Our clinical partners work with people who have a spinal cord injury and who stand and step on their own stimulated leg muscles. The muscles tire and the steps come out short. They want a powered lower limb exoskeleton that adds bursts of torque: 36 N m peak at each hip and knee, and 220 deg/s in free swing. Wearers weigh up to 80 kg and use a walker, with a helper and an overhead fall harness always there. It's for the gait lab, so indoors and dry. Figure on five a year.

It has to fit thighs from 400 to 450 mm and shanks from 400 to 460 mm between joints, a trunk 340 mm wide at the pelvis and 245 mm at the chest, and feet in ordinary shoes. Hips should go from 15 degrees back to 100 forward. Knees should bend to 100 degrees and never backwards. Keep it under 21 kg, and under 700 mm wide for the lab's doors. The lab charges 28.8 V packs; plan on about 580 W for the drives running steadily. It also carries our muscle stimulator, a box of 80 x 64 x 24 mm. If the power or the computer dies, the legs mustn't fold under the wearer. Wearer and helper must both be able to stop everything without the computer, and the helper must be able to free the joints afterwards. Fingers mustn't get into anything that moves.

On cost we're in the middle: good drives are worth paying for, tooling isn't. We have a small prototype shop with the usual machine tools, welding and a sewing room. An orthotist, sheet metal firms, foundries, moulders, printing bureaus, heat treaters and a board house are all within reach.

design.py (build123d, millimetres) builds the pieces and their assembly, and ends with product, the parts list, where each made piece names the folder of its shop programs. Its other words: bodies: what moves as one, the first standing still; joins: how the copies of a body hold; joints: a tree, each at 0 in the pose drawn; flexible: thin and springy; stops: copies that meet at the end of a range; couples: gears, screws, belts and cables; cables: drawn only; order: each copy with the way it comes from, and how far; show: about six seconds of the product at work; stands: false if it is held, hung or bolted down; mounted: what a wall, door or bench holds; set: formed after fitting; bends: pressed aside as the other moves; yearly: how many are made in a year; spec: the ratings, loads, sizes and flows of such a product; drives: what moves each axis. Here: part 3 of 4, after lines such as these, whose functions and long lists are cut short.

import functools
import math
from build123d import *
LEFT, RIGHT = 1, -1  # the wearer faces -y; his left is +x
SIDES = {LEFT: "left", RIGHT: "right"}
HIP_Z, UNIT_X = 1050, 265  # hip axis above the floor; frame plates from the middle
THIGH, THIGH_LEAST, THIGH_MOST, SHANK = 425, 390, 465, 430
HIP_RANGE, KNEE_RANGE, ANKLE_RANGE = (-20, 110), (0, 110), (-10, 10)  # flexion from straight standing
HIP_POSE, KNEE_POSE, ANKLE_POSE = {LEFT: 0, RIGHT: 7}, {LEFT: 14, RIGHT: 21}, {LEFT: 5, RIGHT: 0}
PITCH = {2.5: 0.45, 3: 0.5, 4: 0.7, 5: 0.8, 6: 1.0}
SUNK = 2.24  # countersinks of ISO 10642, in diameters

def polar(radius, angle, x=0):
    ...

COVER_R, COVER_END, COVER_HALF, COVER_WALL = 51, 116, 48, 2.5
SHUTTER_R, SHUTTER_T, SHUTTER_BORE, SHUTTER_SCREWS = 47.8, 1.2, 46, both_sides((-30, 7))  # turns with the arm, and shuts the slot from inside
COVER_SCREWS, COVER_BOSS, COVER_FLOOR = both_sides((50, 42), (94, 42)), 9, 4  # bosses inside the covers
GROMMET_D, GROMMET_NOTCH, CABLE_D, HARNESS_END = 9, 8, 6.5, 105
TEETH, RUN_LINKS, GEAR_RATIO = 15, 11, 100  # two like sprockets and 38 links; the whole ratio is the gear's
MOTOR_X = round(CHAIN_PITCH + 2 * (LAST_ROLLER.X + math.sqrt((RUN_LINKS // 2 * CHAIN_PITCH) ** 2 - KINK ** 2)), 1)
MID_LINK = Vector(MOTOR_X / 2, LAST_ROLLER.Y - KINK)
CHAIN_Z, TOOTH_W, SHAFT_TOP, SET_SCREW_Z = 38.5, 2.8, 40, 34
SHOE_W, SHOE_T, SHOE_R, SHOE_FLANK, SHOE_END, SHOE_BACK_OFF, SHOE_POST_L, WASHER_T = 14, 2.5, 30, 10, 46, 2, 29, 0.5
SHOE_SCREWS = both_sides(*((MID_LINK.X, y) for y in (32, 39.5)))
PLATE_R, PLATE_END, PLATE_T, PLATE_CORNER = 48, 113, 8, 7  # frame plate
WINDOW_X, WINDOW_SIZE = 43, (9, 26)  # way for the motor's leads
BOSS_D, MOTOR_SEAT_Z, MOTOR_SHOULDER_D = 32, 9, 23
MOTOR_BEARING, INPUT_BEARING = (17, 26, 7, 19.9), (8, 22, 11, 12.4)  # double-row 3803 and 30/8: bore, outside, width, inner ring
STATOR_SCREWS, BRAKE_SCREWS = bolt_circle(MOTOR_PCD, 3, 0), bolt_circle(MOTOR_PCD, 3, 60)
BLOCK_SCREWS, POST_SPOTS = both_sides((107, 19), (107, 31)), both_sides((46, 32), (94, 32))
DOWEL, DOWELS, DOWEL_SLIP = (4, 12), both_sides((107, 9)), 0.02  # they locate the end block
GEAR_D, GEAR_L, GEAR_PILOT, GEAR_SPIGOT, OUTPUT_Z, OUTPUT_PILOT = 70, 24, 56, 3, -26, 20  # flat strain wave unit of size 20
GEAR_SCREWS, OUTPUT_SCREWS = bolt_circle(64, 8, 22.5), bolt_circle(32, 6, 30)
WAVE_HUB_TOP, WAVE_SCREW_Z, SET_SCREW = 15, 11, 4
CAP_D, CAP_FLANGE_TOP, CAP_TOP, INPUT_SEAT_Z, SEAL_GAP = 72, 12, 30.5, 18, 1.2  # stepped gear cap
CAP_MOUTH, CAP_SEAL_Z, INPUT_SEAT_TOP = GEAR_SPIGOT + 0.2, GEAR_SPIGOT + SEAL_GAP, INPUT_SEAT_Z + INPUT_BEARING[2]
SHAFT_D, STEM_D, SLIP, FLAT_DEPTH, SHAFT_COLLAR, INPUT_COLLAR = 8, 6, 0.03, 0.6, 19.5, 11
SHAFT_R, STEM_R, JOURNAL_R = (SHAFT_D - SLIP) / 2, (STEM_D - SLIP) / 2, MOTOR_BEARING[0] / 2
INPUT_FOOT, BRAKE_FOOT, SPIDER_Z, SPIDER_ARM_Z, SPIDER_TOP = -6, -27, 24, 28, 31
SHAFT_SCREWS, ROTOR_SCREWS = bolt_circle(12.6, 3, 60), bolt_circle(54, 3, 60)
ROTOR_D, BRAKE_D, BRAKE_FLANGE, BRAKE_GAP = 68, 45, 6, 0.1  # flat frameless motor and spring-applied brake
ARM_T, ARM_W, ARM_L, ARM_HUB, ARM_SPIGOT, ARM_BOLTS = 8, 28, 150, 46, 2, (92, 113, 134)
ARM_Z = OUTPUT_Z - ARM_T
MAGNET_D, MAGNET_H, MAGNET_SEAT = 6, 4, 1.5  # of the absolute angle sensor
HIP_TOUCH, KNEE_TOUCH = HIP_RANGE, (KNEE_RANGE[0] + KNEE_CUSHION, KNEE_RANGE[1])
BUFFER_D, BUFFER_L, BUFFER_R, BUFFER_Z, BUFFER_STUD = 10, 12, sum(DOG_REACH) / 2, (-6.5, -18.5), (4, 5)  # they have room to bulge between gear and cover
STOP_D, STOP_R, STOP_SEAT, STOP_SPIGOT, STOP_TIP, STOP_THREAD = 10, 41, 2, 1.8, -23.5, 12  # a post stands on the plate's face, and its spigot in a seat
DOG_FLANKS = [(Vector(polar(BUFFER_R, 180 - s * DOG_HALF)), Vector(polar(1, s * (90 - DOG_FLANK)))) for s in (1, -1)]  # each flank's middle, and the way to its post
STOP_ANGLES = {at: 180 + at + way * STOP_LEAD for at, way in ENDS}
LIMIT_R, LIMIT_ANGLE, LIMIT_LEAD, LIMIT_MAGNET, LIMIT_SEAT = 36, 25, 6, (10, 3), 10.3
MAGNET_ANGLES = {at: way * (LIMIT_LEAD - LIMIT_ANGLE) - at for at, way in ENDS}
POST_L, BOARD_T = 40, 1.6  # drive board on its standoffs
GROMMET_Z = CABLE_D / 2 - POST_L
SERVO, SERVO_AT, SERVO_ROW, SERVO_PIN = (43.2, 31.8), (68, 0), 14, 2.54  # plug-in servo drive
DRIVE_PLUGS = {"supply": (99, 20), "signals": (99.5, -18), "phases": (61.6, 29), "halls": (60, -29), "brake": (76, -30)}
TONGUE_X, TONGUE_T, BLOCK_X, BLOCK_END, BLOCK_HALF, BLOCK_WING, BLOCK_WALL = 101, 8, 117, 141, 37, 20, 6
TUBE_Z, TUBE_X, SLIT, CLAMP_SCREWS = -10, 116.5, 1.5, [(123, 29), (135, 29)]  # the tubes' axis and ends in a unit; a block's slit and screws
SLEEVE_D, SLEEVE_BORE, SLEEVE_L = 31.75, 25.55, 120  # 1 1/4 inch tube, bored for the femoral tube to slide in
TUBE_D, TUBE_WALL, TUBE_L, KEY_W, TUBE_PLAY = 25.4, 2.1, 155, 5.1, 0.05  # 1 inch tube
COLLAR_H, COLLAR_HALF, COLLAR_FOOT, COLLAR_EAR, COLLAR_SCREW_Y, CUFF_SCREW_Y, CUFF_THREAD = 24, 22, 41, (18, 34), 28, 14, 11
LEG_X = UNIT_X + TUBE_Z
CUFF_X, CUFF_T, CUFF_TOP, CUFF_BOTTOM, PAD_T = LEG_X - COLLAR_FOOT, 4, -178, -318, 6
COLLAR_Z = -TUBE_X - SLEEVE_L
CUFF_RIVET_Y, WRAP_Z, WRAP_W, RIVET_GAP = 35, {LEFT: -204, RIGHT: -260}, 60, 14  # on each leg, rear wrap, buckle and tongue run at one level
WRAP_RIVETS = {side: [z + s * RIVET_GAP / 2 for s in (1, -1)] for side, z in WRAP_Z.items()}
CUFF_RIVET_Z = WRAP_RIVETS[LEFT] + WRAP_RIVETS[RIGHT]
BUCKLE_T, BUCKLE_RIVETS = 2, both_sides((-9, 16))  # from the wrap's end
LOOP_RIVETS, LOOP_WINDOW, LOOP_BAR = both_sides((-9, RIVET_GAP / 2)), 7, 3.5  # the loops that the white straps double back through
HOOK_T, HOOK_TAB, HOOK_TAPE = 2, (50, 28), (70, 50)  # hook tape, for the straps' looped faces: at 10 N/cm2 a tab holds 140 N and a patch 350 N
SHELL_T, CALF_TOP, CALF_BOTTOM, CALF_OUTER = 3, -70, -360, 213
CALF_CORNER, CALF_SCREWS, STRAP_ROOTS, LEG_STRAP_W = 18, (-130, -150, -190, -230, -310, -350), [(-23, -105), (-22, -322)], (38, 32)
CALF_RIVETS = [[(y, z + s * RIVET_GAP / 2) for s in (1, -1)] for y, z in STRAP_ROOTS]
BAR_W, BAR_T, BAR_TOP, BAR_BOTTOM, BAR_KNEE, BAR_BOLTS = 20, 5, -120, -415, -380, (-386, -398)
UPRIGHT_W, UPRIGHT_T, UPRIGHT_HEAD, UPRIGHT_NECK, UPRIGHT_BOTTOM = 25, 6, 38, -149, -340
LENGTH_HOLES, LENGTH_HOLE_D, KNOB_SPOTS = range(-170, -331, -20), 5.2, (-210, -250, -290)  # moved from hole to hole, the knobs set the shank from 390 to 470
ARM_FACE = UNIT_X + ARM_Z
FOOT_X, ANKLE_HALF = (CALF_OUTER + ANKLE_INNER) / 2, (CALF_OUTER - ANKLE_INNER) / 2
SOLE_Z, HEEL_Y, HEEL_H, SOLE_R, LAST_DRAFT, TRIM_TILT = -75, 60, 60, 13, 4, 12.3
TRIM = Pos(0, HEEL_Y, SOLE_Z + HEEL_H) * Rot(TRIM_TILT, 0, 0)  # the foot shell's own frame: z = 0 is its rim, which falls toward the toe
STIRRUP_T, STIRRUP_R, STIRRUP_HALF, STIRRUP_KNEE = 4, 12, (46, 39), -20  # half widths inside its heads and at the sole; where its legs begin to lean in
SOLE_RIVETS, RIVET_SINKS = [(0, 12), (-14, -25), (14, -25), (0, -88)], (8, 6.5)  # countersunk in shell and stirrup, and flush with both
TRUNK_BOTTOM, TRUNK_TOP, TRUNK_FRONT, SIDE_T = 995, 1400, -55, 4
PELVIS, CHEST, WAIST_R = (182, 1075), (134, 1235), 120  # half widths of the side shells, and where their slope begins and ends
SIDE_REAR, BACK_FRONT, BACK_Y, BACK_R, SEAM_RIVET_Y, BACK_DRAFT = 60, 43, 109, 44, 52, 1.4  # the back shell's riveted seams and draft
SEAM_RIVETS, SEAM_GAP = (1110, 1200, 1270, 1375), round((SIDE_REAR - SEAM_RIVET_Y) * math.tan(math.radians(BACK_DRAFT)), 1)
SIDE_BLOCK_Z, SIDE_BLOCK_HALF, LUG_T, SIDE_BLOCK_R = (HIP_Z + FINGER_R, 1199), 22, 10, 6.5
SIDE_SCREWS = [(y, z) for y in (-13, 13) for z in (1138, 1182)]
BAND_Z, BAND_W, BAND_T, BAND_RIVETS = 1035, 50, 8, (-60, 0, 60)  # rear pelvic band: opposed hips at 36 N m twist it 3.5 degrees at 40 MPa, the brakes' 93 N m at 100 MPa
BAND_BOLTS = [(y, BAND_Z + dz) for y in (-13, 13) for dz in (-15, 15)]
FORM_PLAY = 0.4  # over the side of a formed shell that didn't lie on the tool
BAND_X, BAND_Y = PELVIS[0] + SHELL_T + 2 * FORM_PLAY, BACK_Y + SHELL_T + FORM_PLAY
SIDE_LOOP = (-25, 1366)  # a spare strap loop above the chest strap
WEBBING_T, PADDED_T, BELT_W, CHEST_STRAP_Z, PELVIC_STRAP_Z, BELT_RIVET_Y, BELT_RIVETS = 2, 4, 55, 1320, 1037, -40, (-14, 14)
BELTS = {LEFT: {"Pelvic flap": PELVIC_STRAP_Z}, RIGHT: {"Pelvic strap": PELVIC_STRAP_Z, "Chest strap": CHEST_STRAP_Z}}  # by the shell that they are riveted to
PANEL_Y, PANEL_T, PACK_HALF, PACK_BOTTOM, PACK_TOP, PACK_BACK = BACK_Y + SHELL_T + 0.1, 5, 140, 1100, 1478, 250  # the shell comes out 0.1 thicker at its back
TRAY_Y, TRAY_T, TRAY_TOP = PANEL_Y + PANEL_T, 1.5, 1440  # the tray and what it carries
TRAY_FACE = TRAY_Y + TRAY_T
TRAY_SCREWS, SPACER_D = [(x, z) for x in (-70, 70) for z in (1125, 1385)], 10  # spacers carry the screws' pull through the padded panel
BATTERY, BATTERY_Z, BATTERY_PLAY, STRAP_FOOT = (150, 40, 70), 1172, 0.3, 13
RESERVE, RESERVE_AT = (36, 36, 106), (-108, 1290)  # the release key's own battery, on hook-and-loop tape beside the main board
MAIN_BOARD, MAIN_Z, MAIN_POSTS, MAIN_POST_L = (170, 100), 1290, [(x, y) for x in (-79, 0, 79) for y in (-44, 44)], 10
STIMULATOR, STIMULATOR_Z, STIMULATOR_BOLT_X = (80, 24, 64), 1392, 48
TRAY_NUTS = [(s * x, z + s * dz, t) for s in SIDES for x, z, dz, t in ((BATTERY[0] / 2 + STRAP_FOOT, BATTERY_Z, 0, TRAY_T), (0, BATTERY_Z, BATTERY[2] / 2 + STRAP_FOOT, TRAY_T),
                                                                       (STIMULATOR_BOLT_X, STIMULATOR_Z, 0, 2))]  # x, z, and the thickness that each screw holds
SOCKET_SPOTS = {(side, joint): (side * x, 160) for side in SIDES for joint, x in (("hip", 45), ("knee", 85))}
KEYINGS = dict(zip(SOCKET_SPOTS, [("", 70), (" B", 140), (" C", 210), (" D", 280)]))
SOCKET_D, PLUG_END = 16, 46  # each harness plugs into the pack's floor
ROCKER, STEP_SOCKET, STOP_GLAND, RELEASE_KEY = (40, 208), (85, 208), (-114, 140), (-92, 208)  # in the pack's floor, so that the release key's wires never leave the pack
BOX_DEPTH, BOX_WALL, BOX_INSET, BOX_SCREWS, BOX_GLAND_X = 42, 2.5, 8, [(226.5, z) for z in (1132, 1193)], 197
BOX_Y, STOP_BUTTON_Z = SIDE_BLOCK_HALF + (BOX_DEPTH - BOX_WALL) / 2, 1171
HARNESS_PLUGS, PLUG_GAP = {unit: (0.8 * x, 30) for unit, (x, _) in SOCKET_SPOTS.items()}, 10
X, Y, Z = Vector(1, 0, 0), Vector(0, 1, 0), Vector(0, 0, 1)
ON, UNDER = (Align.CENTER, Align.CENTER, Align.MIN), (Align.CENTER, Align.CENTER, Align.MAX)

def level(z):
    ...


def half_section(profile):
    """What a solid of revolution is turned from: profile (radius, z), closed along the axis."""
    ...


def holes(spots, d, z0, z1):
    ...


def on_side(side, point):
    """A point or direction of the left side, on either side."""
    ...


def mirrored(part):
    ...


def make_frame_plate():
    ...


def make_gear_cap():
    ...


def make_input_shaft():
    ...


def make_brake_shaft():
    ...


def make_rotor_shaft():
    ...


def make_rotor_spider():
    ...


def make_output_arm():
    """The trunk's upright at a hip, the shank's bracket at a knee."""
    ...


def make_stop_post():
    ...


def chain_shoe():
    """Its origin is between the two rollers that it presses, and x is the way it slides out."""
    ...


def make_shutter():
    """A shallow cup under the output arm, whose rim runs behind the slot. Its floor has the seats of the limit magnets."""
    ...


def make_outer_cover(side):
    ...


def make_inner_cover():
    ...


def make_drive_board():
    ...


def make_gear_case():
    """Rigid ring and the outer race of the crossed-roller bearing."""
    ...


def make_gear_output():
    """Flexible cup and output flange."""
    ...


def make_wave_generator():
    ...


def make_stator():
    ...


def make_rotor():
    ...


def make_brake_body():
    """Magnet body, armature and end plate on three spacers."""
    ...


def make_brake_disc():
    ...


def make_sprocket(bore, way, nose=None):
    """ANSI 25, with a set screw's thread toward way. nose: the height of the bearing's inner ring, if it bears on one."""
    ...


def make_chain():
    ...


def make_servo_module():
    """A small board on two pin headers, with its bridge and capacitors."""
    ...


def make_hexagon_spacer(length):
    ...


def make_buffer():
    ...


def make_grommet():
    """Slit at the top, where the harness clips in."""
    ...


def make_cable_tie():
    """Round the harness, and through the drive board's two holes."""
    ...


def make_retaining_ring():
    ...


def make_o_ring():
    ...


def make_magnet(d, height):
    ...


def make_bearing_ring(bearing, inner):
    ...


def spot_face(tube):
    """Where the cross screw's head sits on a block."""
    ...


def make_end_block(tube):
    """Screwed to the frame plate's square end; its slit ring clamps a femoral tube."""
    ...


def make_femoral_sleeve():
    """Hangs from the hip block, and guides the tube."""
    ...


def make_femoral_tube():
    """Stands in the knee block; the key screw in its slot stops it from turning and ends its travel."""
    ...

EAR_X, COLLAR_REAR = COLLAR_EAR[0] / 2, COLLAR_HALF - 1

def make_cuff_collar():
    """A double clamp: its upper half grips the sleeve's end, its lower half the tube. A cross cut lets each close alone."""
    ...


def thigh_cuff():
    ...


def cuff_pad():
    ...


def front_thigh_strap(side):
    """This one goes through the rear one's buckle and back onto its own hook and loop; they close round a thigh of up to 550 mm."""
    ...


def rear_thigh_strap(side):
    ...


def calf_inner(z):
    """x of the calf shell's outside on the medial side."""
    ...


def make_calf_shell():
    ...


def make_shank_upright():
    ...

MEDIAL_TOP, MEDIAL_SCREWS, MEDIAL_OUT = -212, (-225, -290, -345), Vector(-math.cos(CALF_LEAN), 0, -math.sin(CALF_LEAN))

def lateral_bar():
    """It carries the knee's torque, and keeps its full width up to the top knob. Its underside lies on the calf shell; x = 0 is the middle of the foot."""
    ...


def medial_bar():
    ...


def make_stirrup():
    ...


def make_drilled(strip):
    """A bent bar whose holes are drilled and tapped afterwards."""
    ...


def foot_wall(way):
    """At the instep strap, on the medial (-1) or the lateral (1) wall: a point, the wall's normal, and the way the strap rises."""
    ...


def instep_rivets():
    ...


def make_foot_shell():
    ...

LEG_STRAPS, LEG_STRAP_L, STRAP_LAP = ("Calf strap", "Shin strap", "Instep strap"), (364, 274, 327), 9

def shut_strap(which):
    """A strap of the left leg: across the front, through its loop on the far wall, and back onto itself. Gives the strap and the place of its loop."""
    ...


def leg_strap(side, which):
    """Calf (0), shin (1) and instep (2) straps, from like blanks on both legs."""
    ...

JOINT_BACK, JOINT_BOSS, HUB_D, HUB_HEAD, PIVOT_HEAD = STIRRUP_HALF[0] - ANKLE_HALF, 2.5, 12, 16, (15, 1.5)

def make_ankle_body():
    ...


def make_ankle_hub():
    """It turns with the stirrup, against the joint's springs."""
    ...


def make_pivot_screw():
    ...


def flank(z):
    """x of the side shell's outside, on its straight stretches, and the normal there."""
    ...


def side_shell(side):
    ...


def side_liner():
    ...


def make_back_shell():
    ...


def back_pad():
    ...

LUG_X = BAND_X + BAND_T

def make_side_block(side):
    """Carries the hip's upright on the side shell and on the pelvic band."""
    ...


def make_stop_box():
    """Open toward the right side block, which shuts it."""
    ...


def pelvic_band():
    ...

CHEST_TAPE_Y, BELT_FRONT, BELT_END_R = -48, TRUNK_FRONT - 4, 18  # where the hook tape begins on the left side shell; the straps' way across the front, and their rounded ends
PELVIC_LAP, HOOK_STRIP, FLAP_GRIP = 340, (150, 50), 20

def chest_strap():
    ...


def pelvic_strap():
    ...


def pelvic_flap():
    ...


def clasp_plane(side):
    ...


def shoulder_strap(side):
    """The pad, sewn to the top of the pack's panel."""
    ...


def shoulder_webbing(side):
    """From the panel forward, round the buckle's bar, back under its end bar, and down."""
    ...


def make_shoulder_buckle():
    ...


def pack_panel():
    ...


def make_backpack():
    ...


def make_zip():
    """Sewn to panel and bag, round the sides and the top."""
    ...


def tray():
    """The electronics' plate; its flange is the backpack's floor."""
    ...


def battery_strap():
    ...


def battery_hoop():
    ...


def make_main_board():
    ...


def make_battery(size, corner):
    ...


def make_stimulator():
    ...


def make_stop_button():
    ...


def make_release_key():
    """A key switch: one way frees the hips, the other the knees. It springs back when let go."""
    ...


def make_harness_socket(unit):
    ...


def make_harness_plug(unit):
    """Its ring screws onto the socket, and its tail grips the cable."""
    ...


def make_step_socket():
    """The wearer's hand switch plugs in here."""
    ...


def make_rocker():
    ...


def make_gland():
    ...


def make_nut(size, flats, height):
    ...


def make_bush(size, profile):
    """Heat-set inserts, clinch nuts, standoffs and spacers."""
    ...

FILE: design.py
def make_knob(size, length, across, height):
    """A fluted plastic knob on a threaded stud."""
    with BuildPart() as knob:
        with BuildSketch(level(height / 3)):
            Circle(across / 2)
            with PolarLocations(0.6 * across, 7):
                Circle(0.17 * across, mode=Mode.SUBTRACT)
        extrude(amount=2 * height / 3)
        Cylinder(size + 0.5, height / 3, align=ON)
        Cylinder(size / 2, length, align=UNDER)
    return knob.part


def make_loop(webbing, window, bar, rivets):
    """A pressed loop with a tab for two rivets."""
    with BuildPart() as loop:
        with BuildSketch():
            RectangleRounded(window + 2 * bar, webbing + 2 + 2 * bar, 4, align=(Align.MIN, Align.CENTER))
            with Locations((bar, 0)):
                RectangleRounded(16 + bar, 2 * rivets[0][1] + 14, 3, align=(Align.MAX, Align.CENTER))
                RectangleRounded(window, webbing + 2, 1, align=(Align.MIN, Align.CENTER), mode=Mode.SUBTRACT)
        extrude(amount=BUCKLE_T)
        holes(rivets, 4.1, 0, BUCKLE_T)
    return loop.part


def make_hook_tape(size):
    with BuildPart() as tape:
        Box(*size, HOOK_T, align=(Align.MIN, Align.CENTER, Align.MIN))
    return tape.part


def make_dowel():
    with BuildPart() as dowel:
        Cylinder(DOWEL[0] / 2, DOWEL[1], align=ON)
        chamfer(dowel.edges().filter_by(GeomType.CIRCLE), 0.4)
    return dowel.part


def make_sunk_rivet(grip):
    with BuildPart() as rivet:
        head, tail = (d / 2 - 0.05 for d in RIVET_SINKS)
        revolve(half_section([(tail, -grip), (2, tail - 2 - grip), (2, 2 - head), (head, 0)]))
    return rivet.part


def make_rivet(grip, flush=False):
    """As set; a flush one has a countersunk head."""
    sunk = RIVET_SINKS[0] / 2 - 0.05
    head = [(2, 2 - sunk), (sunk, 0)] if flush else [(2, 0), (3.5, 0), (2.7, 1.4), (1.2, 2.3)]
    with BuildPart() as rivet:
        revolve(half_section([(1.2, -grip - 2.3), (2.7, -grip - 1.4), (3.5, -grip), (2, -grip), *head]))
    return rivet.part


def make_screw(standard, size, length):
    r, tip = size / 2, [(0.38 * size, -length), (size / 2, 0.12 * size - length)]
    cap, dome = {2.5: 2.25, 3: 2.75, 4: 3.5, 5: 4.25, 6: 5}[size], {2.5: 2.35, 3: 2.85, 4: 3.8, 5: 4.75, 6: 5.25}[size]
    head, key = {"ISO4762": ([(r, 0), (cap, 0), (cap, 0.9 * size), (cap - 0.1 * size, size)], 0.8),
                 "ISO7380": ([(r, 0), (dome, 0), (dome, 0.08 * size), (0.8 * dome, 0.34 * size), (0.42 * size, 0.55 * size)], 0.6),
                 "ISO10642": ([(r, r - SUNK * r), (SUNK * r, 0)], 0.6), "ISO4026": ([(r, 0)], 0.5)}[standard]
    with BuildPart() as screw:
        revolve(half_section(tip + head))
        with BuildSketch(level(head[-1][1])):
            RegularPolygon(key * r, 6, major_radius=False)
        extrude(amount=-0.4 * size, mode=Mode.SUBTRACT)
    return screw.part


# ---------------------------------------------------------------- where each copy sits, on which body, and when it goes in
PLACES, BODIES, JOINS, JOINTS, COUPLES, DRIVES, STOPS, BENDS, CABLES, ORDER = {}, {"trunk": []}, [], [], [], [], [], [], [], []
SCREW_KINDS = {"Cap": "ISO4762", "Button": "ISO7380", "Sunk": "ISO10642", "Set": "ISO4026"}


def numbers(vector):
    return [round(v, 4) for v in vector]


def facing(at, out):
    return Plane(at, z_dir=out).location


class Link:
    """A frame on one body."""

    def __init__(self, body, place):
        self.body, self.place = body, place

    def point(self, *at):
        return numbers((self.place * Pos(*at)).position)

    def way(self, direction):
        return numbers((self.place * Pos(direction)).position - self.place.position)

    def put(self, piece, *places):
        """Adds copies, and gives their names."""
        names = []
        for place in places or [Location()]:
            PLACES.setdefault(piece, []).append(self.place * place)
            names.append(f"{piece}-{len(PLACES[piece])}")
        BODIES.setdefault(self.body, []).extend(names)
        return names

    def step(self, names, come, travel=60):
        return {"put": names, "from": self.way(come), "travel": travel}

    def fit(self, piece, spots, out, travel=50):
        """The step that puts fasteners in at spots, heads toward out."""
        return self.step(self.put(piece, *(facing(at, out) for at in spots)), out, travel)

    def via(self, at, heading=None):
        return [self.body, self.point(*at), *([self.way(Vector(heading).normalized())] if heading else [])]


def at_level(spots, z):
    return [(x, y, z) for x, y in spots]


def riveted(step, held):
    JOINS.extend([rivet, name, "stake"] for rivet in step["put"] for name in held)
    return step


def strap_loop(link, rivet):
    loop = link.put("Strap loop")
    return [link.step(loop, Z, 15), riveted(link.fit(rivet, at_level(LOOP_RIVETS, BUCKLE_T), Z, 15), loop)]


def hook_tab(link, strip, strap, y=0):
    """The step that sews a tab of hook tape to a strap's free end."""
    tab = link.put("Hook tab", strip.places[-1] * Pos(strip.length - HOOK_TAB[0] - 2, y, strip.thickness))
    JOINS.append([tab[0], strap[0], "sew"])
    return {"put": tab, "in_place": "threaded"}


def group(name, steps, link, come, travel):
    return [{"group": name, "steps": steps}, link.step(["@" + name], come, travel)]

def power_unit(name, side, place, carrier, driven, bent, limits, touch, sense):
    """One unit, built aside. carrier: the body of its frame; driven: that of its output; bent: the joint's angle as it hangs; touch: where its buffers meet their posts;
    sense: 1 if the joint moves the frame (a hip), -1 if it moves the output (a knee)."""
    frame, motor = Link(carrier, place), Link(carrier, place * Pos(MOTOR_X, 0, 0))
    spin, feed, out = Link(name + " rotor", motor.place), Link(name + " input", place), Link(driven, place * Rot(0, 0, side * bent))
    plate, stator, rotor, spider = frame.put("Frame plate"), motor.put("Stator"), spin.put("Rotor"), spin.put("Rotor spider")
    motor_bearing = motor.put("Motor bearing outer", Pos(0, 0, MOTOR_SEAT_Z)) + spin.put("Motor bearing inner", Pos(0, 0, MOTOR_SEAT_Z))
    input_bearing = frame.put("Input bearing outer", Pos(0, 0, INPUT_SEAT_Z)) + feed.put("Input bearing inner", Pos(0, 0, INPUT_SEAT_Z))
    gear = frame.put("Gear case") + out.put("Gear output") + feed.put("Wave generator")
    shaft, cap, chain = feed.put("Input shaft"), frame.put("Gear cap"), frame.put("Chain")
    ring, tie = frame.put("Retaining ring", Pos(0, 0, INPUT_SEAT_Z)), frame.put("Cable tie")
    small, large = spin.put("Motor sprocket"), feed.put("Gear sprocket")
    arm, magnet = out.put("Output arm"), out.put("Sensor magnet", Pos(0, 0, ARM_Z + MAGNET_SEAT - MAGNET_H))
    stop_spots = [polar(STOP_R, side * STOP_ANGLES[at]) for at in touch]
    shutter, flags = out.put("Shutter"), out.fit("Limit magnet", [(*polar(LIMIT_R, side * MAGNET_ANGLES[at]), ARM_Z) for at in touch], Z, 15)
    posts = frame.put("Stop post", *(Rot(0, 0, side * STOP_ANGLES[at] - 180) * Pos(-STOP_R, 0, 0) for at in touch))
    buffers = [out.fit("Buffer", [at + Z * z for z in BUFFER_Z], way, 10) for at, way in DOG_FLANKS]
    block, dowels = frame.put("Hip block" if sense > 0 else "Knee block"), frame.put("Dowel", *(Pos(x, y, -TONGUE_T) for x, y in DOWELS))
    shoe = Pos(MID_LINK) * Rot(0, 0, 90) * Pos(0, 0, -SHOE_T / 2)
    shoe_z = PLATE_T + SHOE_POST_L
    shoes = frame.put("Chain shoe", *(Pos(0, 0, shoe_z + SHOE_T / 2) * Rot(turn, 0, 0) * shoe for turn in (0, 180)))
    outer, inner = frame.put(f"Outer cover {SIDES[side]}"), frame.put("Inner cover")
    inserts, grommet = frame.fit("Insert M3", at_level(COVER_SCREWS, 0), Z, 15), frame.step(frame.put("Grommet", Plane((COVER_END, 0, GROMMET_Z), x_dir=Z, z_dir=X).location), Z, 45)
    board_top = -POST_L
    board, servo = frame.put("Drive board", Pos(0, 0, board_top - BOARD_T)), frame.put("Servo module", Pos(*SERVO_AT, board_top))
    steps = [{"put": plate}, frame.step(motor_bearing, Z),
             frame.step(gear, -Z), frame.step(shaft, Z), feed.fit("Set screw M4x4", [(FLAT_DEPTH - SHAFT_R - 4, 0, WAVE_SCREW_Z)], -X, 15),
             frame.step(frame.put("Cap seal", Pos(0, 0, GEAR_SPIGOT + SEAL_GAP / 2)), Z),
             *group(name + " cap with bearing", [{"put": cap}, frame.step(input_bearing, -Z), frame.step(ring, -Z, 25)], frame, Z, 60),
             frame.fit("Cap screw M3x20", at_level(GEAR_SCREWS, CAP_FLANGE_TOP), Z),
             frame.step(posts, -Z), frame.fit("Cap screw M5x16", at_level(stop_spots, PLATE_T), Z),
             frame.step(spin.put("Brake shaft"), -Z), frame.step(spin.put("Rotor shaft"), Z),
             frame.step(stator, Z), motor.fit("Sunk screw M3x12", at_level(STATOR_SCREWS, 0), -Z),
             *group(name + " rotor with spider", [{"put": rotor}, frame.step(spider, Z), spin.fit("Button screw M3x6", at_level(ROTOR_SCREWS, SPIDER_TOP), Z)], frame, Z, 60),
             spin.fit("Cap screw M2.5x22", at_level(SHAFT_SCREWS, SPIDER_ARM_Z), Z),
             frame.step(motor.put("Brake body") + spin.put("Brake disc"), -Z), motor.fit("Cap screw M3x12", at_level(BRAKE_SCREWS, -BRAKE_FLANGE), -Z),
             frame.step(small + large, Z),
             spin.fit("Set screw M4x4", [(STEM_R - FLAT_DEPTH + 4, 0, SET_SCREW_Z)], X, 15), feed.fit("Set screw M4x4", [(FLAT_DEPTH - SHAFT_R - 4, 0, SET_SCREW_Z)], -X, 15),
             *group(name + " arm", [{"put": arm}, *buffers], frame, -Z, 60), out.fit("Sunk screw M5x16", at_level(OUTPUT_SCREWS, ARM_Z), -Z), frame.step(magnet, -Z),
             {"put": chain, "in_place": "opened"}, frame.step(frame.put("Shoe post", *(facing(at, -Z) for at in at_level(SHOE_SCREWS, PLATE_T))), Z),
             frame.step(shoes[:1], Y, 20), frame.step(shoes[1:], -Y, 20), frame.fit("Washer M3", at_level(SHOE_SCREWS, shoe_z + SHOE_T), Z, 15),
             frame.fit("Button screw M3x8", at_level(SHOE_SCREWS, shoe_z + SHOE_T + WASHER_T), Z),
             *group(name + " shutter", [{"put": shutter}, flags], frame, -Z, 60), out.fit("Button screw M3x6", at_level(SHUTTER_SCREWS, ARM_Z - SHUTTER_T), -Z),
             *group(name + " block", [{"put": block}, frame.step(dowels, Z, 20)], frame, -Z, 60), frame.fit("Cap screw M5x16", at_level(BLOCK_SCREWS, PLATE_T), Z),
             frame.step(frame.put("Board post", *(Pos(x, y, 0) for x, y in POST_SPOTS)), -Z),
             *group(name + " board", [{"put": board}, frame.step(servo, Z), {"put": tie, "in_place": "tied"}], frame, -Z, 60),
             frame.fit("Button screw M3x6", at_level(POST_SPOTS, board_top - BOARD_T), -Z), frame.step(outer, Z, 100),
             *group(name + " inner cover", [{"put": inner}, inserts, grommet], frame, -Z, 70),
             frame.fit("Cap screw M3x20", at_level(COVER_SCREWS, PLATE_T + COVER_FLOOR), Z, 70)]
    JOINS.extend([[motor_bearing[0], plate[0], "press"], [input_bearing[0], cap[0], "press"], [ring[0], cap[0], "snap"], [magnet[0], arm[0], "glue"],
                  [servo[0], board[0], "solder"], [grommet["put"][0], inner[0], "snap"], [tie[0], board[0], "tie"], *([dowel, block[0], "press"] for dowel in dowels),
                  *([flag, shutter[0], "glue"] for flag in flags["put"]), *([insert, inner[0], "press"] for insert in inserts["put"])])  # the inserts are melted in
    axis, span = [-sense, 0, 0], [limit - bent for limit in limits]
    JOINTS.extend([{"name": name, "type": "hinge", "on": (driven, carrier)[sense < 0], "moves": (carrier, driven)[sense < 0], "at": frame.point(0, 0, 0), "axis": axis, "range": span},
                   {"name": feed.body, "type": "hinge", "on": carrier, "moves": feed.body, "at": frame.point(0, 0, 0), "axis": axis},
                   {"name": spin.body, "type": "hinge", "on": carrier, "moves": spin.body, "at": motor.point(0, 0, 0), "axis": axis}])
    COUPLES.extend([{"follows": feed.body, "drive": name, "ratio": sense * GEAR_RATIO, "between": [gear[2], gear[1]], "unit": True},
                    {"follows": spin.body, "drive": feed.body, "between": [small[0], large[0]], "belt": chain[0]}])
    # 0.071 N m/A x 100 x 0.6 efficiency: 21 N m at the lasting 5 A, 36 N m at the drive's limit of 8.5 A; 3860 rpm at 28.8 V is 232 deg/s.
    # The brake's 0.56 N m holds 56 N m, and with the gear's friction 93 at most: it slips before the gear sees its 95 N m. Under 950 N on one leg that is a knee
    # bent 16 and 27 degrees, on both legs 32 and 54. Deeper, in rising and sitting, the wearer's arms carry him on his walker, and he wears a fall harness.
    # The empty leg, straight out, is 22 N m on the hip: the motor lifts it within its peak, and the brake holds it there.
    DRIVES.append({"joint": name, "by": stator + rotor, "rated": 21, "peak": 36, "speed": 220, "brake": True})
    STOPS.extend({"joint": name, "at": at - bent, "between": [buffer["put"][0], post]} for at, buffer, post in zip(touch, buffers[::side], posts))
    BENDS.extend([buffer, post] for limit, at, pair, post in zip(limits, touch, buffers[::side], posts) if at != limit for buffer in pair["put"])
    plug = lambda socket, height: frame.via((*DRIVE_PLUGS[socket], board_top + height), -Z)
    for socket, way, d, finish, height in (("phases", 1, 2.6, "red plastic", 14), ("halls", -1, 2, "grey plastic", 8)):
        lead = [frame.via((WINDOW_X, 4 * way, PLATE_T + 3), -Z), frame.via((WINDOW_X, 4 * way, -1), -Z), frame.via((WINDOW_X + 7, 11 * way, -12))]
        CABLES.append({"d": d, "finish": finish, "through": [*lead, plug(socket, height)]})
    CABLES.append({"d": 1.6, "finish": "blue plastic", "through": [frame.via((DRIVE_PLUGS["brake"][0], 0.3 - BRAKE_D / 2, -12), -Y), plug("brake", 8)]})
    for socket, way, d, finish, height in (("supply", 1, 2.4, "red plastic", 17), ("signals", -1, 2, "grey plastic", 8)):  # the harness's two tails
        x, y = DRIVE_PLUGS[socket]
        lead = [*(frame.via((at, 1.3 * way, GROMMET_Z), -X) for at in (COVER_END + 12, HARNESS_END)), frame.via((x, 2 * way, GROMMET_Z + 8), Z), frame.via((x, y / 2 + way, board_top + height + 9), way * Y)]
        CABLES.append({"d": d, "finish": finish, "through": [*lead, plug(socket, height)]})
    return frame, {"group": name + " unit", "steps": steps}, outer[0]


trunk = Link("trunk", Location())


def trunk_orthosis():
    steps = [{"put": trunk.put("Back shell")}, trunk.step(trunk.put("Pelvic band"), Y, 150), trunk.fit("Rivet 4x11.4", [(x, BAND_Y + BAND_T, BAND_Z) for x in BAND_RIVETS], Y)]
    for side, hand in SIDES.items():
        flip = functools.partial(on_side, side)
        shell, liner = trunk.put(f"Side shell {hand}"), trunk.put("Side liner", Pos(0, (TRUNK_FRONT + SIDE_REAR) / 2, 0) * Rot(0, 0, 90 - 90 * side))
        loop = Link(trunk.body, Plane((side * CHEST[0], *SIDE_LOOP), x_dir=Z, z_dir=side * X).location)
        steps += [trunk.step(shell, -side * X, 100), *strap_loop(loop, "Rivet 4x6")]
        for stretch in (1, 2):
            heights = [z for z in SEAM_RIVETS if flank(z)[2] == stretch]
            out = flank(heights[0])[1]
            steps.append(trunk.fit("Rivet 4x7.8", [flip(Vector(flank(z)[0], SEAM_RIVET_Y, z) + out * (SHELL_T + SEAM_GAP + 1.5 * FORM_PLAY)) for z in heights], flip(out)))
        out = flank(SIDE_SCREWS[0][1])[1]
        steps += [trunk.step(trunk.put(f"Side block {hand}"), side * X), trunk.fit("Button screw M5x12", [flip(Vector(flank(z)[0], y, z) - out * SIDE_T) for y, z in SIDE_SCREWS], flip(-out)),
                  trunk.fit("Button screw M6x20", [(side * (LUG_X + LUG_T), y, z) for y, z in BAND_BOLTS], side * X)]
        if side == LEFT:
            steps.append(trunk.step(tape := trunk.put("Hook tape", Plane((CHEST[0], CHEST_TAPE_Y, CHEST_STRAP_Z), x_dir=Y, z_dir=X).location), X, 15))
            JOINS.append([tape[0], shell[0], "glue"])
        for piece, z in BELTS[side].items():
            rivets = trunk.fit("Rivet 4x6", [flip((flank(z)[0] + WEBBING_T, BELT_RIVET_Y, z + dz)) for dz in BELT_RIVETS], side * X)
            steps += [{"put": (strap := trunk.put(piece)), "in_place": "wound"}, riveted(rivets, strap)]
        if side == LEFT:
            hooks = trunk.put("Hook strip", Plane((FLAP_GRIP - PELVIC_LAP / 2, BELT_FRONT - WEBBING_T, PELVIC_STRAP_Z), x_dir=X, z_dir=-Y).location)
            steps.append({"put": hooks, "in_place": "threaded"})
            JOINS.append([hooks[0], strap[0], "sew"])
        steps.append(trunk.step(liner, -side * X, 40))
        JOINS.append([liner[0], shell[0], "glue"])  # liners and pads sit on hook-and-loop tape, and pull off to reach the screws
    return steps


def stop_box():
    face, gland = -ARM_FACE, Vector(-BOX_GLAND_X, BOX_Y, SIDE_BLOCK_Z[0])
    nut = trunk.put("Stop button nut", facing((face + BOX_WALL, BOX_Y, STOP_BUTTON_Z), X))
    steps = [{"put": trunk.put("Stop box")}, trunk.fit("Cable gland", [gland], -Z), trunk.fit("Gland nut", [gland + Z * BOX_WALL], Z, 15),
             trunk.fit("Stop button", [(face, BOX_Y, STOP_BUTTON_Z)], -X, 60), {"put": nut, "path": [[40, 0, 0], [0, -BOX_DEPTH, 0]]}]
    for row, finish in ((-1, "blue plastic"), (1, "yellow plastic")):  # two of the lead's cores to each contact
        for s in SIDES:
            x, y, z = gland.X + 1.2 * row, BOX_Y + 1.2 * s, STOP_BUTTON_Z + 5 * row
            way = [((x, y, gland.Z - 10), Z), ((x, y, gland.Z + 10), Z), ((face + 52 + 2 * row, BOX_Y + 4 * s, z - 8), Z), ((face + 40, BOX_Y + 4 * s, z), -X)]
            CABLES.append({"d": 1.6, "finish": finish, "through": [trunk.via(*point) for point in way]})
    return [*group("stop box", steps, trunk, Y, 80), trunk.fit("Cap screw M4x50", [(-x, SIDE_BLOCK_HALF + BOX_DEPTH, z) for x, z in BOX_SCREWS], Y, 70)]


def backpack():
    plate, panel, bag, zip_, pad = (trunk.put(piece) for piece in ("Tray", "Pack panel", "Backpack", "Zip", "Back pad"))
    pressed = [trunk.fit("Clinch nut M5", [(x, TRAY_FACE, z) for x, z in TRAY_SCREWS], Y, 15),
               trunk.fit("Clinch nut M4", [(x, TRAY_Y, z) for x, z, _ in TRAY_NUTS], -Y, 15),
               trunk.step(trunk.put("Standoff M3", *(facing((x, TRAY_Y, MAIN_Z + y), Y) for x, y in MAIN_POSTS)), -Y, 20)]
    sockets = [trunk.fit("Harness socket" + KEYINGS[unit][0], [(x, y, PACK_BOTTOM)], -Z) for unit, (x, y) in SOCKET_SPOTS.items()]
    rocker = trunk.step(trunk.put("Main switch", Pos(*ROCKER, PACK_BOTTOM) * Rot(180, 0, 0)), -Z, 30)
    reserve = trunk.put("Reserve battery", Pos(RESERVE_AT[0], TRAY_FACE, RESERVE_AT[1]))
    board_y = TRAY_Y + MAIN_POST_L
    inside = [{"put": plate}, *pressed,
              trunk.step(trunk.put("Battery", Pos(0, TRAY_FACE, BATTERY_Z)) + trunk.put("Stimulator", Pos(0, TRAY_FACE, STIMULATOR_Z)) + reserve, Y, 150), trunk.step(trunk.put("Battery strap"), Y, 150),
              trunk.step(trunk.put("Battery hoop"), Y, 150), trunk.fit("Button screw M4x6", [(x, TRAY_FACE + t, z) for x, z, t in TRAY_NUTS], Y),
              trunk.step(trunk.put("Main board", Pos(0, board_y, MAIN_Z) * Rot(-90, 0, 0)), Y, 150), trunk.fit("Button screw M3x6", [(x, board_y + BOARD_T, MAIN_Z + y) for x, y in MAIN_POSTS], Y),
              *sockets, trunk.fit("Harness socket nut", at_level(SOCKET_SPOTS.values(), PACK_BOTTOM + TRAY_T), Z, 17), rocker,
              trunk.fit("Cable gland", [(*STOP_GLAND, PACK_BOTTOM)], -Z), trunk.fit("Gland nut", [(*STOP_GLAND, PACK_BOTTOM + TRAY_T)], Z, 15),
              trunk.fit("Step socket", [(*STEP_SOCKET, PACK_BOTTOM)], -Z, 30), trunk.fit("Step socket nut", [(*STEP_SOCKET, PACK_BOTTOM + TRAY_T)], Z, 25),
              trunk.fit("Release key", [(*RELEASE_KEY, PACK_BOTTOM)], -Z), trunk.fit("Release key nut", [(*RELEASE_KEY, PACK_BOTTOM + TRAY_T)], Z, 35)]
    straps, tails = ([trunk.put(f"Shoulder {piece} {hand}")[0] for hand in SIDES.values()] for piece in ("strap", "webbing"))
    clasps = trunk.put("Shoulder buckle", *(clasp_plane(side).location for side in SIDES))
    JOINS.extend([*([name, plate[0], "press"] for step in pressed for name in step["put"]), [rocker["put"][0], plate[0], "snap"], [pad[0], "Back shell-1", "glue"], [reserve[0], plate[0], "glue"],
                  [zip_[0], panel[0], "sew"], [zip_[0], bag[0], "sew"], *([strap, panel[0], "sew"] for strap in straps + tails), *([clasp, strap, "sew"] for clasp, strap in zip(clasps, straps))])
    return [trunk.step(panel, Y), trunk.fit("Spacer", [(x, PANEL_Y, z) for x, z in TRAY_SCREWS], Y, 15), *group("electronics", inside, trunk, Y, 100), trunk.fit("Button screw M5x12", [(x, BACK_Y, z) for x, z in TRAY_SCREWS], -Y), trunk.step(pad, -Y, 30),
            trunk.step(bag, Y, 200), trunk.step(zip_, Z, 420), {"put": straps, "in_place": "wound"},
            *(trunk.step([clasp], side * X, 20) for clasp, side in zip(clasps, SIDES)), {"put": tails, "in_place": "threaded"}]


def orthosis(side, shank, foot):
    """The ankle-foot orthosis, built aside, and its ankle."""
    hand, flip = SIDES[side], functools.partial(on_side, side)
    bars = Link(shank.body, shank.place * Pos(side * FOOT_X, 0, 0) * Rot(0, 0, 90 - 90 * side))  # x is outward on both legs
    calf = shank.put(f"Calf shell {hand}")
    steps = [{"put": calf}, bars.step(bars.put("Lateral bar"), X), bars.step(bars.put("Medial bar"), -X),
             shank.fit("Sunk screw M4x8", [flip((CALF_OUTER - SHELL_T, 0, z)) for z in CALF_SCREWS], -side * X, 15)]
    steps.append(shank.fit("Sunk screw M4x8", [flip(Vector(calf_inner(z), 0, z) - MEDIAL_OUT * SHELL_T) for z in MEDIAL_SCREWS], flip(-MEDIAL_OUT), 15))

    def strap_and_loop(link, wall, which, out, rivets):
        place = Plane(shut_strap(which)[1])
        loop = Link(link.body, link.place * Plane(flip(place.origin), x_dir=flip(place.x_dir), z_dir=flip(place.z_dir)).location)
        strap, eye = link.put(f"{LEG_STRAPS[which]} {hand}"), loop.put("Strap loop")
        return [loop.step(eye, Z, 15), riveted(loop.fit("Rivet 4x5.4", at_level(LOOP_RIVETS, -FORM_PLAY - SHELL_T), -Z, 15), eye + wall), {"put": strap, "in_place": "wound"},
                riveted(link.fit("Rivet 4x5", [flip(Vector(at) - out * SHELL_T) for at in rivets], flip(-out), 15), strap + wall), hook_tab(link, leg_strap(side, which), strap)]

    stirrup_, shell = foot.put("Stirrup"), foot.put(f"Foot shell {hand}", TRIM)
    sole, joints, bolts = [{"put": stirrup_}], [], []
    for way in (1, -1):
        turn = Rot(0, 0, 90 - 90 * way) * Pos(ANKLE_HALF, 0, 0)
        fixed, moving = Link(shank.body, shank.place * Pos(side * FOOT_X, 0, -SHANK) * turn), Link(foot.body, foot.place * turn)
        joints.append(fixed.put("Ankle joint body") + moving.put("Ankle joint hub"))
        sole += [fixed.step(joints[-1], X, 20), moving.fit("Pivot screw", [(JOINT_BACK, 0, 0)], -X, 15)]
        bolts.append(fixed.fit("Button screw M5x10", [(BAR_T, 0, z + SHANK) for z in BAR_BOLTS], X, 15))
    sunk = foot.fit("Countersunk rivet", at_level(SOLE_RIVETS, SOLE_Z), Z, 15)
    JOINS.extend([rivet, held[0], "stake"] for rivet in sunk["put"] for held in (stirrup_, shell))
    sole[1:1] = [foot.step(shell, Z, 130), sunk]
    steps += [*group(f"{hand} sole", sole + strap_and_loop(foot, shell, 2, foot_wall(-1)[1], instep_rivets()), shank, -Z, 60), *bolts]
    for which, rivets in enumerate(CALF_RIVETS):
        steps += strap_and_loop(shank, calf, which, X, [(CALF_OUTER, y, z) for y, z in rivets])
    upright = shank.put("Shank upright", Plane(flip((CALF_OUTER + BAR_T, 0, 0)), x_dir=-Z, z_dir=side * X).location)
    steps += [shank.step(upright, side * X), shank.fit("Length knob", [flip((CALF_OUTER + BAR_T + UPRIGHT_T, 0, z)) for z in KNOB_SPOTS], side * X)]
    span = [limit - ANKLE_POSE[side] for limit in ANKLE_RANGE]
    JOINTS.append({"name": f"{hand} ankle", "type": "hinge", "on": shank.body, "moves": foot.body, "at": foot.point(0, 0, 0), "axis": [1, 0, 0], "range": span, "holds_by": joints[0]})  # springs in the joints centre it
    STOPS.extend({"joint": f"{hand} ankle", "at": end, "between": joints[0][:1] + stirrup_} for end in span)
    return {"group": f"{hand} orthosis", "steps": steps}


# The harness's free loops, with slack for the hip's whole range: from the backpack's floor (trunk), then beside the thigh (from the hip's axis)
LOOPS = {(LEFT, "hip"): ([(70, 165, 1000), (98, 148, 900), (135, 112, 795)], [(186, 80, -228), (220, 50, -162), (228, 18, -152)]),
         (LEFT, "knee"): ([(120, 160, 1000), (235, 125, 905)], [(260, 190, -220), (260, 262, -282), (260, 205, -326), (250, 100, -296), (231, 42, -262), (228, 8, -270)]),
         (RIGHT, "hip"): ([(-66, 182, 1020), (-152, 200, 992), (-250, 205, 920)], [(-272, 140, -162), (-240, 50, -160), (-228, 14, -152)]),
         (RIGHT, "knee"): ([(-104, 156, 1000), (-200, 125, 900), (-236, 166, 832), (-246, 202, 780)], [(-218, 158, -304), (-212, 76, -300), (-226, 36, -268), (-228, 6, -274)])}


def on_main_board(spot, height):
    return spot[0], TRAY_Y + MAIN_POST_L + BOARD_T + height, MAIN_Z - spot[1]


def harness(side, joint, unit, thigh):
    """From its plug to the unit's board, and from its socket to the main board. Gives the step that plugs it in."""
    (x, y), (free, beside), (across, row) = SOCKET_SPOTS[side, joint], LOOPS[side, joint], HARNESS_PLUGS[side, joint]
    way = [trunk.via((x, y, PACK_BOTTOM - PLUG_END), -Z), *map(trunk.via, free), *map(thigh.via, beside), unit.via((COVER_END + 12, 0, GROMMET_Z), -X), unit.via((HARNESS_END, 0, GROMMET_Z), -X)]
    CABLES.append({"d": CABLE_D, "finish": "black rubber", "through": way})
    for s, d, finish, height in ((1, 4, "red plastic", 14), (-1, 3, "grey plastic", 8)):  # supply and signals
        lead = [((x + 2.5 * s, y, PACK_BOTTOM + 16), Z), ((x + 2.5 * s, 172, BATTERY_Z - 25), Z), ((across + 2.5 * s, 172, BATTERY_Z + 45 - 6 * s), Z), (on_main_board((across, row + s * PLUG_GAP / 2), height), -Y)]
        CABLES.append({"d": d, "finish": finish, "through": [trunk.via(*point) for point in lead]})
    return trunk.fit("Harness plug" + KEYINGS[side, joint][0], [(x, y, PACK_BOTTOM)], -Z, 20)


def leg(side):
    hand, flip = SIDES[side], functools.partial(on_side, side)
    thigh = Link(f"{hand} thigh", Pos(0, 0, HIP_Z) * Rot(-HIP_POSE[side], 0, 0))
    lower = Link(f"{hand} lower thigh", thigh.place * Pos(0, 0, -THIGH))
    shank = Link(f"{hand} shank", lower.place * Rot(KNEE_POSE[side], 0, 0))
    foot = Link(f"{hand} foot", shank.place * Pos(side * FOOT_X, 0, -SHANK) * Rot(ANKLE_POSE[side], 0, 0))
    mount = lambda link, toward: link.place * Plane((side * UNIT_X, 0, 0), x_dir=toward, z_dir=side * X).location
    hip, hip_unit, _ = power_unit(f"{hand} hip", side, mount(thigh, -Z), thigh.body, trunk.body, HIP_POSE[side], HIP_RANGE, HIP_TOUCH, 1)
    turn = Pos(side * LEG_X, 0, 0) * Rot(0, 0, 90 - 90 * side)  # x is outward on both legs
    sleeve, tube = thigh.put("Femoral sleeve", turn * Pos(0, 0, -TUBE_X)), lower.put("Femoral tube", turn * Pos(0, 0, TUBE_X))
    ring = Link(thigh.body, thigh.place * turn * Pos(0, 0, COLLAR_Z))
    collar, key = ring.put("Cuff collar"), ring.fit("Cap screw M5x12", [(0, -COLLAR_HALF, COLLAR_H / 4)], -Y)
    JOINTS.append({"name": f"{hand} thigh length", "type": "slide", "on": thigh.body, "moves": lower.body, "at": lower.point(side * LEG_X, 0, 0), "axis": thigh.way(-Z),
                   "range": [THIGH_LEAST - THIGH, THIGH_MOST - THIGH], "holds_by": collar + tube})
    STOPS.extend({"joint": JOINTS[-1]["name"], "at": end, "between": key["put"] + tube} for end in JOINTS[-1]["range"])
    knee, knee_unit, knee_cover = power_unit(f"{hand} knee", side, mount(lower, Z), lower.body, shank.body, KNEE_POSE[side], KNEE_RANGE, KNEE_TOUCH, -1)
    JOINS.extend([[sleeve[0], f"Hip block-{len(PLACES['Hip block'])}", "clamp"], [tube[0], f"Knee block-{len(PLACES['Knee block'])}", "clamp"], [collar[0], sleeve[0], "clamp"]])
    seat = Pos(side * CUFF_X, 0, 0) * Rot(0, 0, 90 - 90 * side)
    cuff, pad = thigh.put("Thigh cuff", seat), thigh.put("Cuff pad", seat)
    front, rear = thigh.put(f"Front wrap {hand}"), thigh.put(f"Rear wrap {hand}")
    strap = rear_thigh_strap(side)
    tail = Link(thigh.body, thigh.place * strap.places[-1] * Pos(strap.length, 0, PADDED_T))
    rivets = [thigh.fit("Rivet 4x8", [flip((CUFF_X + PADDED_T, y, z)) for z in heights], side * X, 15) for y, heights in ((-CUFF_RIVET_Y, CUFF_RIVET_Z), (CUFF_RIVET_Y, WRAP_RIVETS[side]))]
    buckle, tacks = tail.put("Buckle"), tail.fit("Rivet 4x6", at_level(BUCKLE_RIVETS, BUCKLE_T), Z, 12)
    wrap = front_thigh_strap(side)
    tab = hook_tab(thigh, wrap, front, sum(y for x, y, _ in wrap.corners if x == wrap.length) / 2)
    wraps = [{"put": cuff}, {"put": front + rear, "in_place": "wound"}, *rivets, tail.step(buckle, Z, 10), tacks, tab]
    for step, wrap in zip([*rivets, tacks], (front, rear, rear)):
        riveted(step, wrap)
    JOINS.append([pad[0], cuff[0], "glue"])
    brace = orthosis(side, shank, foot)
    BENDS.append([front[0], knee_cover])  # when the thigh is set short
    clamp = at_level(CLAMP_SCREWS, 0)
    plugs = [harness(side, joint, unit, thigh) for joint, unit in (("hip", hip), ("knee", knee))]
    return [hip_unit, trunk.step([f"@{hand} hip unit"], side * X, 100), trunk.fit("Button screw M6x16", [flip((ARM_FACE + ARM_T, 0, HIP_Z + at)) for at in ARM_BOLTS], side * X),
            thigh.step(sleeve, -Z), hip.fit("Cap screw M5x8", [spot_face(SLEEVE_D)], Z), hip.fit("Cap screw M5x20", clamp, Z),
            thigh.step(collar, -Z), thigh.step(tube, -Z, 140), key, ring.fit("Cap screw M5x20", [(EAR_X, COLLAR_SCREW_Y, z) for z in (COLLAR_H / 4, -COLLAR_H / 4)], X),
            knee_unit, thigh.step([f"@{hand} knee unit"], -Z, 80), knee.fit("Cap screw M5x8", [spot_face(TUBE_D)], Z), knee.fit("Cap screw M5x20", clamp, Z),
            *group(f"{hand} cuff", wraps, thigh, -side * X, 130), thigh.fit("Button screw M5x12", [flip((CUFF_X - CUFF_T, y, COLLAR_Z)) for y in (CUFF_SCREW_Y, -CUFF_SCREW_Y)], -side * X),
            thigh.step(pad, -side * X, 30), brace, shank.step([f"@{hand} orthosis"], -side * X, 40),
            shank.fit("Button screw M6x16", [flip((ARM_FACE + ARM_T, 0, -at)) for at in ARM_BOLTS[:2]], side * X), shank.fit("Shank knob", [flip((ARM_FACE + ARM_T, 0, -ARM_BOLTS[2]))], side * X), *plugs]


def copies(piece, shape):
    return [place * shape for place in PLACES[piece]]


def screws(piece):
    kind, _, size = piece.split()
    return copies(piece, make_screw(SCREW_KINDS[kind], *(float(n) for n in size[1:].split("x"))))


if __name__ == "__main__":
    ORDER += trunk_orthosis() + stop_box() + backpack() + leg(LEFT) + leg(RIGHT)
    assembly = Compound(children=[
        *copies("Back shell", make_back_shell()),  # Back shell
        *copies("Back pad", back_pad().bent()),  # Back pad
        *copies("Side shell left", side_shell(LEFT).bent()),  # Side shell left
        *copies("Side shell right", side_shell(RIGHT).bent()),  # Side shell right
        *copies("Side liner", side_liner().bent()),  # Side liner
        *copies("Side block left", make_side_block(LEFT)),  # Side block left
        *copies("Side block right", make_side_block(RIGHT)),  # Side block right
        *copies("Pelvic band", make_drilled(pelvic_band())),  # Pelvic band
        *copies("Chest strap", chest_strap().bent()),  # Chest strap
        *copies("Pelvic strap", pelvic_strap().bent()),  # Pelvic strap
        *copies("Pelvic flap", pelvic_flap().bent()),  # Pelvic flap
        *copies("Shoulder strap left", shoulder_strap(LEFT).bent()),  # Shoulder strap left
        *copies("Shoulder strap right", shoulder_strap(RIGHT).bent()),  # Shoulder strap right
        *copies("Shoulder webbing left", shoulder_webbing(LEFT).bent()),  # Shoulder webbing left
        *copies("Shoulder webbing right", shoulder_webbing(RIGHT).bent()),  # Shoulder webbing right
        *copies("Shoulder buckle", make_shoulder_buckle()),  # Shoulder buckle
        *copies("Pack panel", pack_panel().bent()),  # Pack panel
        *copies("Backpack", make_backpack()),  # Backpack
        *copies("Zip", make_zip()),  # Zip
        *copies("Tray", tray().bent()),  # Tray
        *copies("Battery", make_battery(BATTERY, 9)),  # Battery
        *copies("Reserve battery", make_battery(RESERVE, 8)),  # Reserve battery
        *copies("Battery strap", battery_strap().bent()),  # Battery strap
        *copies("Battery hoop", battery_hoop().bent()),  # Battery hoop
        *copies("Main board", make_main_board()),  # Main board
        *copies("Stimulator", make_stimulator()),  # Stimulator
        *copies("Stop box", make_stop_box()),  # Stop box
        *copies("Release key", make_release_key()),  # Release key
        *copies("Release key nut", make_nut(16, 19, 3)),  # Release key nut
        *copies("Stop button", make_stop_button()),  # Stop button
        *copies("Stop button nut", make_nut(22, 27, 6)),  # Stop button nut
        *copies("Main switch", make_rocker()),  # Main switch
        *copies("Step socket", make_step_socket()),  # Step socket
        *copies("Step socket nut", make_nut(12, 15, 3)),  # Step socket nut
        *copies("Harness socket", make_harness_socket((LEFT, "hip"))),  # Harness socket
        *copies("Harness socket B", make_harness_socket((LEFT, "knee"))),  # Harness socket B
        *copies("Harness socket C", make_harness_socket((RIGHT, "hip"))),  # Harness socket C
        *copies("Harness socket D", make_harness_socket((RIGHT, "knee"))),  # Harness socket D
        *copies("Harness socket nut", make_nut(SOCKET_D, 19, 3)),  # Harness socket nut
        *copies("Harness plug", make_harness_plug((LEFT, "hip"))),  # Harness plug
        *copies("Harness plug B", make_harness_plug((LEFT, "knee"))),  # Harness plug B
        *copies("Harness plug C", make_harness_plug((RIGHT, "hip"))),  # Harness plug C
        *copies("Harness plug D", make_harness_plug((RIGHT, "knee"))),  # Harness plug D
        *copies("Cable gland", make_gland()),  # Cable gland
        *copies("Gland nut", make_nut(12, 18, 6)),  # Gland nut
        *copies("Frame plate", make_frame_plate()),  # Frame plate
        *copies("Motor bearing outer", make_bearing_ring(MOTOR_BEARING, False)),  # Motor bearing outer
        *copies("Motor bearing inner", make_bearing_ring(MOTOR_BEARING, True)),  # Motor bearing inner
        *copies("Brake shaft", make_brake_shaft()),  # Brake shaft
        *copies("Rotor shaft", make_rotor_shaft()),  # Rotor shaft
        *copies("Stator", make_stator()),  # Stator
        *copies("Rotor", make_rotor()),  # Rotor
        *copies("Rotor spider", make_rotor_spider()),  # Rotor spider
        *copies("Brake body", make_brake_body()),  # Brake body
        *copies("Brake disc", make_brake_disc()),  # Brake disc
        *copies("Gear case", make_gear_case()),  # Gear case

        *copies("Gear output", make_gear_output()),  # Gear output
        *copies("Wave generator", make_wave_generator()),  # Wave generator
        *copies("Input shaft", make_input_shaft()),  # Input shaft
        *copies("Input bearing outer", make_bearing_ring(INPUT_BEARING, False)),  # Input bearing outer
        *copies("Input bearing inner", make_bearing_ring(INPUT_BEARING, True)),  # Input bearing inner
        *copies("Cap seal", make_o_ring()),  # Cap seal
        *copies("Gear cap", make_gear_cap()),  # Gear cap
        *copies("Motor sprocket", make_sprocket(STEM_D, 1)),  # Motor sprocket
        *copies("Gear sprocket", make_sprocket(SHAFT_D, -1, INPUT_SEAT_TOP)),  # Gear sprocket
        *copies("Chain", make_chain()),  # Chain
        *copies("Chain shoe", chain_shoe().bent()),  # Chain shoe
        *copies("Shoe post", make_hexagon_spacer(SHOE_POST_L)),  # Shoe post
        *copies("Output arm", make_output_arm()),  # Output arm
        *copies("Buffer", make_buffer()),  # Buffer
        *copies("Shutter", make_shutter()),  # Shutter
        *copies("Sensor magnet", make_magnet(MAGNET_D, MAGNET_H)),  # Sensor magnet
        *copies("Limit magnet", make_magnet(*LIMIT_MAGNET)),  # Limit magnet
        *copies("Stop post", make_stop_post()),  # Stop post
        *copies("Board post", make_hexagon_spacer(POST_L)),  # Board post
        *copies("Drive board", make_drive_board()),  # Drive board
        *copies("Servo module", make_servo_module()),  # Servo module
        *copies("Outer cover left", make_outer_cover(LEFT)),  # Outer cover left
        *copies("Outer cover right", make_outer_cover(RIGHT)),  # Outer cover right
        *copies("Inner cover", make_inner_cover()),  # Inner cover
        *copies("Grommet", make_grommet()),  # Grommet
        *copies("Cable tie", make_cable_tie()),  # Cable tie
        *copies("Retaining ring", make_retaining_ring()),  # Retaining ring
        *copies("Hip block", make_end_block(SLEEVE_D)),  # Hip block
        *copies("Knee block", make_end_block(TUBE_D)),  # Knee block
        *copies("Femoral sleeve", make_femoral_sleeve()),  # Femoral sleeve
        *copies("Femoral tube", make_femoral_tube()),  # Femoral tube
        *copies("Cuff collar", make_cuff_collar()),  # Cuff collar
        *copies("Thigh cuff", thigh_cuff().bent()),  # Thigh cuff
        *copies("Cuff pad", cuff_pad().bent()),  # Cuff pad
        *copies("Front wrap left", front_thigh_strap(LEFT).bent()),  # Front wrap left
        *copies("Front wrap right", front_thigh_strap(RIGHT).bent()),  # Front wrap right
        *copies("Rear wrap left", rear_thigh_strap(LEFT).bent()),  # Rear wrap left
        *copies("Rear wrap right", rear_thigh_strap(RIGHT).bent()),  # Rear wrap right
        *copies("Buckle", make_loop(WRAP_W, 13, LOOP_BAR, BUCKLE_RIVETS)),  # Buckle
        *copies("Strap loop", make_loop(LEG_STRAP_W[0], LOOP_WINDOW, LOOP_BAR, LOOP_RIVETS)),  # Strap loop
        *copies("Hook tab", make_hook_tape(HOOK_TAB)),  # Hook tab
        *copies("Hook tape", make_hook_tape(HOOK_TAPE)),  # Hook tape
        *copies("Hook strip", make_hook_tape(HOOK_STRIP)),  # Hook strip
        *copies("Shank upright", make_shank_upright()),  # Shank upright
        *copies("Shank knob", make_knob(6, 18, 34, 18)),  # Shank knob
        *copies("Length knob", make_knob(5, 11, 20, 23)),  # Length knob
        *copies("Calf shell left", make_calf_shell()),  # Calf shell left
        *copies("Calf shell right", mirrored(make_calf_shell())),  # Calf shell right
        *copies("Lateral bar", make_drilled(lateral_bar())),  # Lateral bar
        *copies("Medial bar", make_drilled(medial_bar())),  # Medial bar
        *copies("Ankle joint body", make_ankle_body()),  # Ankle joint body
        *copies("Ankle joint hub", make_ankle_hub()),  # Ankle joint hub
        *copies("Pivot screw", make_pivot_screw()),  # Pivot screw
        *copies("Stirrup", make_stirrup()),  # Stirrup
        *copies("Foot shell left", make_foot_shell()),  # Foot shell left
        *copies("Foot shell right", mirrored(make_foot_shell())),  # Foot shell right
        *copies("Calf strap left", leg_strap(LEFT, 0).bent()),  # Calf strap left
        *copies("Calf strap right", leg_strap(RIGHT, 0).bent()),  # Calf strap right
        *copies("Shin strap left", leg_strap(LEFT, 1).bent()),  # Shin strap left
        *copies("Shin strap right", leg_strap(RIGHT, 1).bent()),  # Shin strap right
        *copies("Instep strap left", leg_strap(LEFT, 2).bent()),  # Instep strap left
        *copies("Instep strap right", leg_strap(RIGHT, 2).bent()),  # Instep strap right
        *copies("Spacer", make_bush(5.3, [(SPACER_D / 2, 0), (SPACER_D / 2, PANEL_T)])),  # Spacer
        *copies("Dowel", make_dowel()),  # Dowel
        *copies("Washer M3", make_bush(3.2, [(3.5, 0), (3.5, WASHER_T)])),  # Washer M3
        *copies("Insert M3", make_bush(3, [(2, -5), (2, 0)])),  # Insert M3
        *copies("Standoff M3", make_bush(3, [(2.1, 0), (2.1, MAIN_POST_L)])),  # Standoff M3
        *copies("Clinch nut M4", make_bush(4, [(2.7, -0.9), (2.7, 0), (3.95, 0), (3.95, 2)])),  # Clinch nut M4
        *copies("Clinch nut M5", make_bush(5, [(3.2, -0.9), (3.2, 0), (4.35, 0), (4.35, 2)])),  # Clinch nut M5
        *copies("Rivet 4x5", make_rivet(5, True)),  # Rivet 4x5
        *copies("Rivet 4x5.4", make_rivet(5.4, True)),  # Rivet 4x5.4
        *copies("Rivet 4x6", make_rivet(6)),  # Rivet 4x6
        *copies("Rivet 4x7.8", make_rivet(7.8)),  # Rivet 4x7.8
        *copies("Rivet 4x8", make_rivet(8)),  # Rivet 4x8
        *copies("Rivet 4x11.4", make_rivet(11.4)),  # Rivet 4x11.4
        *copies("Countersunk rivet", make_sunk_rivet(SHELL_T + STIRRUP_T)),  # Countersunk rivet
        *screws("Cap screw M2.5x22"),  # Cap screw M2.5x22
        *screws("Cap screw M3x12"),  # Cap screw M3x12
        *screws("Cap screw M3x20"),  # Cap screw M3x20
        *screws("Cap screw M4x50"),  # Cap screw M4x50
        *screws("Cap screw M5x8"),  # Cap screw M5x8
        *screws("Cap screw M5x12"),  # Cap screw M5x12
        *screws("Cap screw M5x16"),  # Cap screw M5x16
        *screws("Cap screw M5x20"),  # Cap screw M5x20
        *screws("Button screw M3x6"),  # Button screw M3x6
        *screws("Button screw M3x8"),  # Button screw M3x8
        *screws("Button screw M4x6"),  # Button screw M4x6
        *screws("Button screw M5x10"),  # Button screw M5x10
        *screws("Button screw M5x12"),  # Button screw M5x12
        *screws("Button screw M6x16"),  # Button screw M6x16
        *screws("Button screw M6x20"),  # Button screw M6x20
        *screws("Sunk screw M3x12"),  # Sunk screw M3x12
        *screws("Sunk screw M4x8"),  # Sunk screw M4x8
        *screws("Sunk screw M5x16"),  # Sunk screw M5x16
        *screws("Set screw M4x4"),  # Set screw M4x4
    ])


def made(material, finish, *names):
    return {name: {"folder": name.lower().replace(" ", "_"), "material": material, "finish": finish} for name in names}


def handed(*names):
    return [f"{name} {hand}" for name in names for hand in SIDES.values()]


def tapped(size, spots, z0, z1):
    return [{"male": False, "d": size, "pitch": PITCH[size], "from": [x, y, z0], "to": [x, y, z1]} for x, y in spots]


def thread(size, start, end, male=False, pitch=None):
    return {"male": male, "d": size, "pitch": pitch or PITCH[size], "from": list(start), "to": list(end)}


def bought(name, finish, grams, *threads, material="steel"):
    return {"bought": name, "finish": finish, "material": material, "grams": grams, **({"threads": list(threads)} if threads else {})}


GEAR_NAME = "strain wave reducer, flat unit size 20, 100:1, with crossed-roller output bearing, 28 N m at 2000 rpm, 34 N m lasting, 57 N m peak, 95 N m momentary"
MOTOR_NAME = "frameless brushless outrunner motor 68 mm, 28.8 V, 0.071 N m/A, 5 A lasting, 15 A peak, with Hall sensors"
BRAKE_NAME = "spring-applied solenoid brake 45 mm, 0.56 N m (5 lb in), 28 V 6 W"
MOTOR_BEARING_NAME = "double-row angular contact ball bearing 3803-2Z, 17 x 26 x 7, 25 degrees back to back, play C2"
INPUT_BEARING_NAME = "double-row angular contact ball bearing 30/8-2RS, 8 x 22 x 11, 25 degrees back to back, play C2"
ANKLE_NAME = "double-action orthotic ankle joint with centring springs, for a 20 x 5 bar and a 4 mm stirrup, 10 degrees each way"
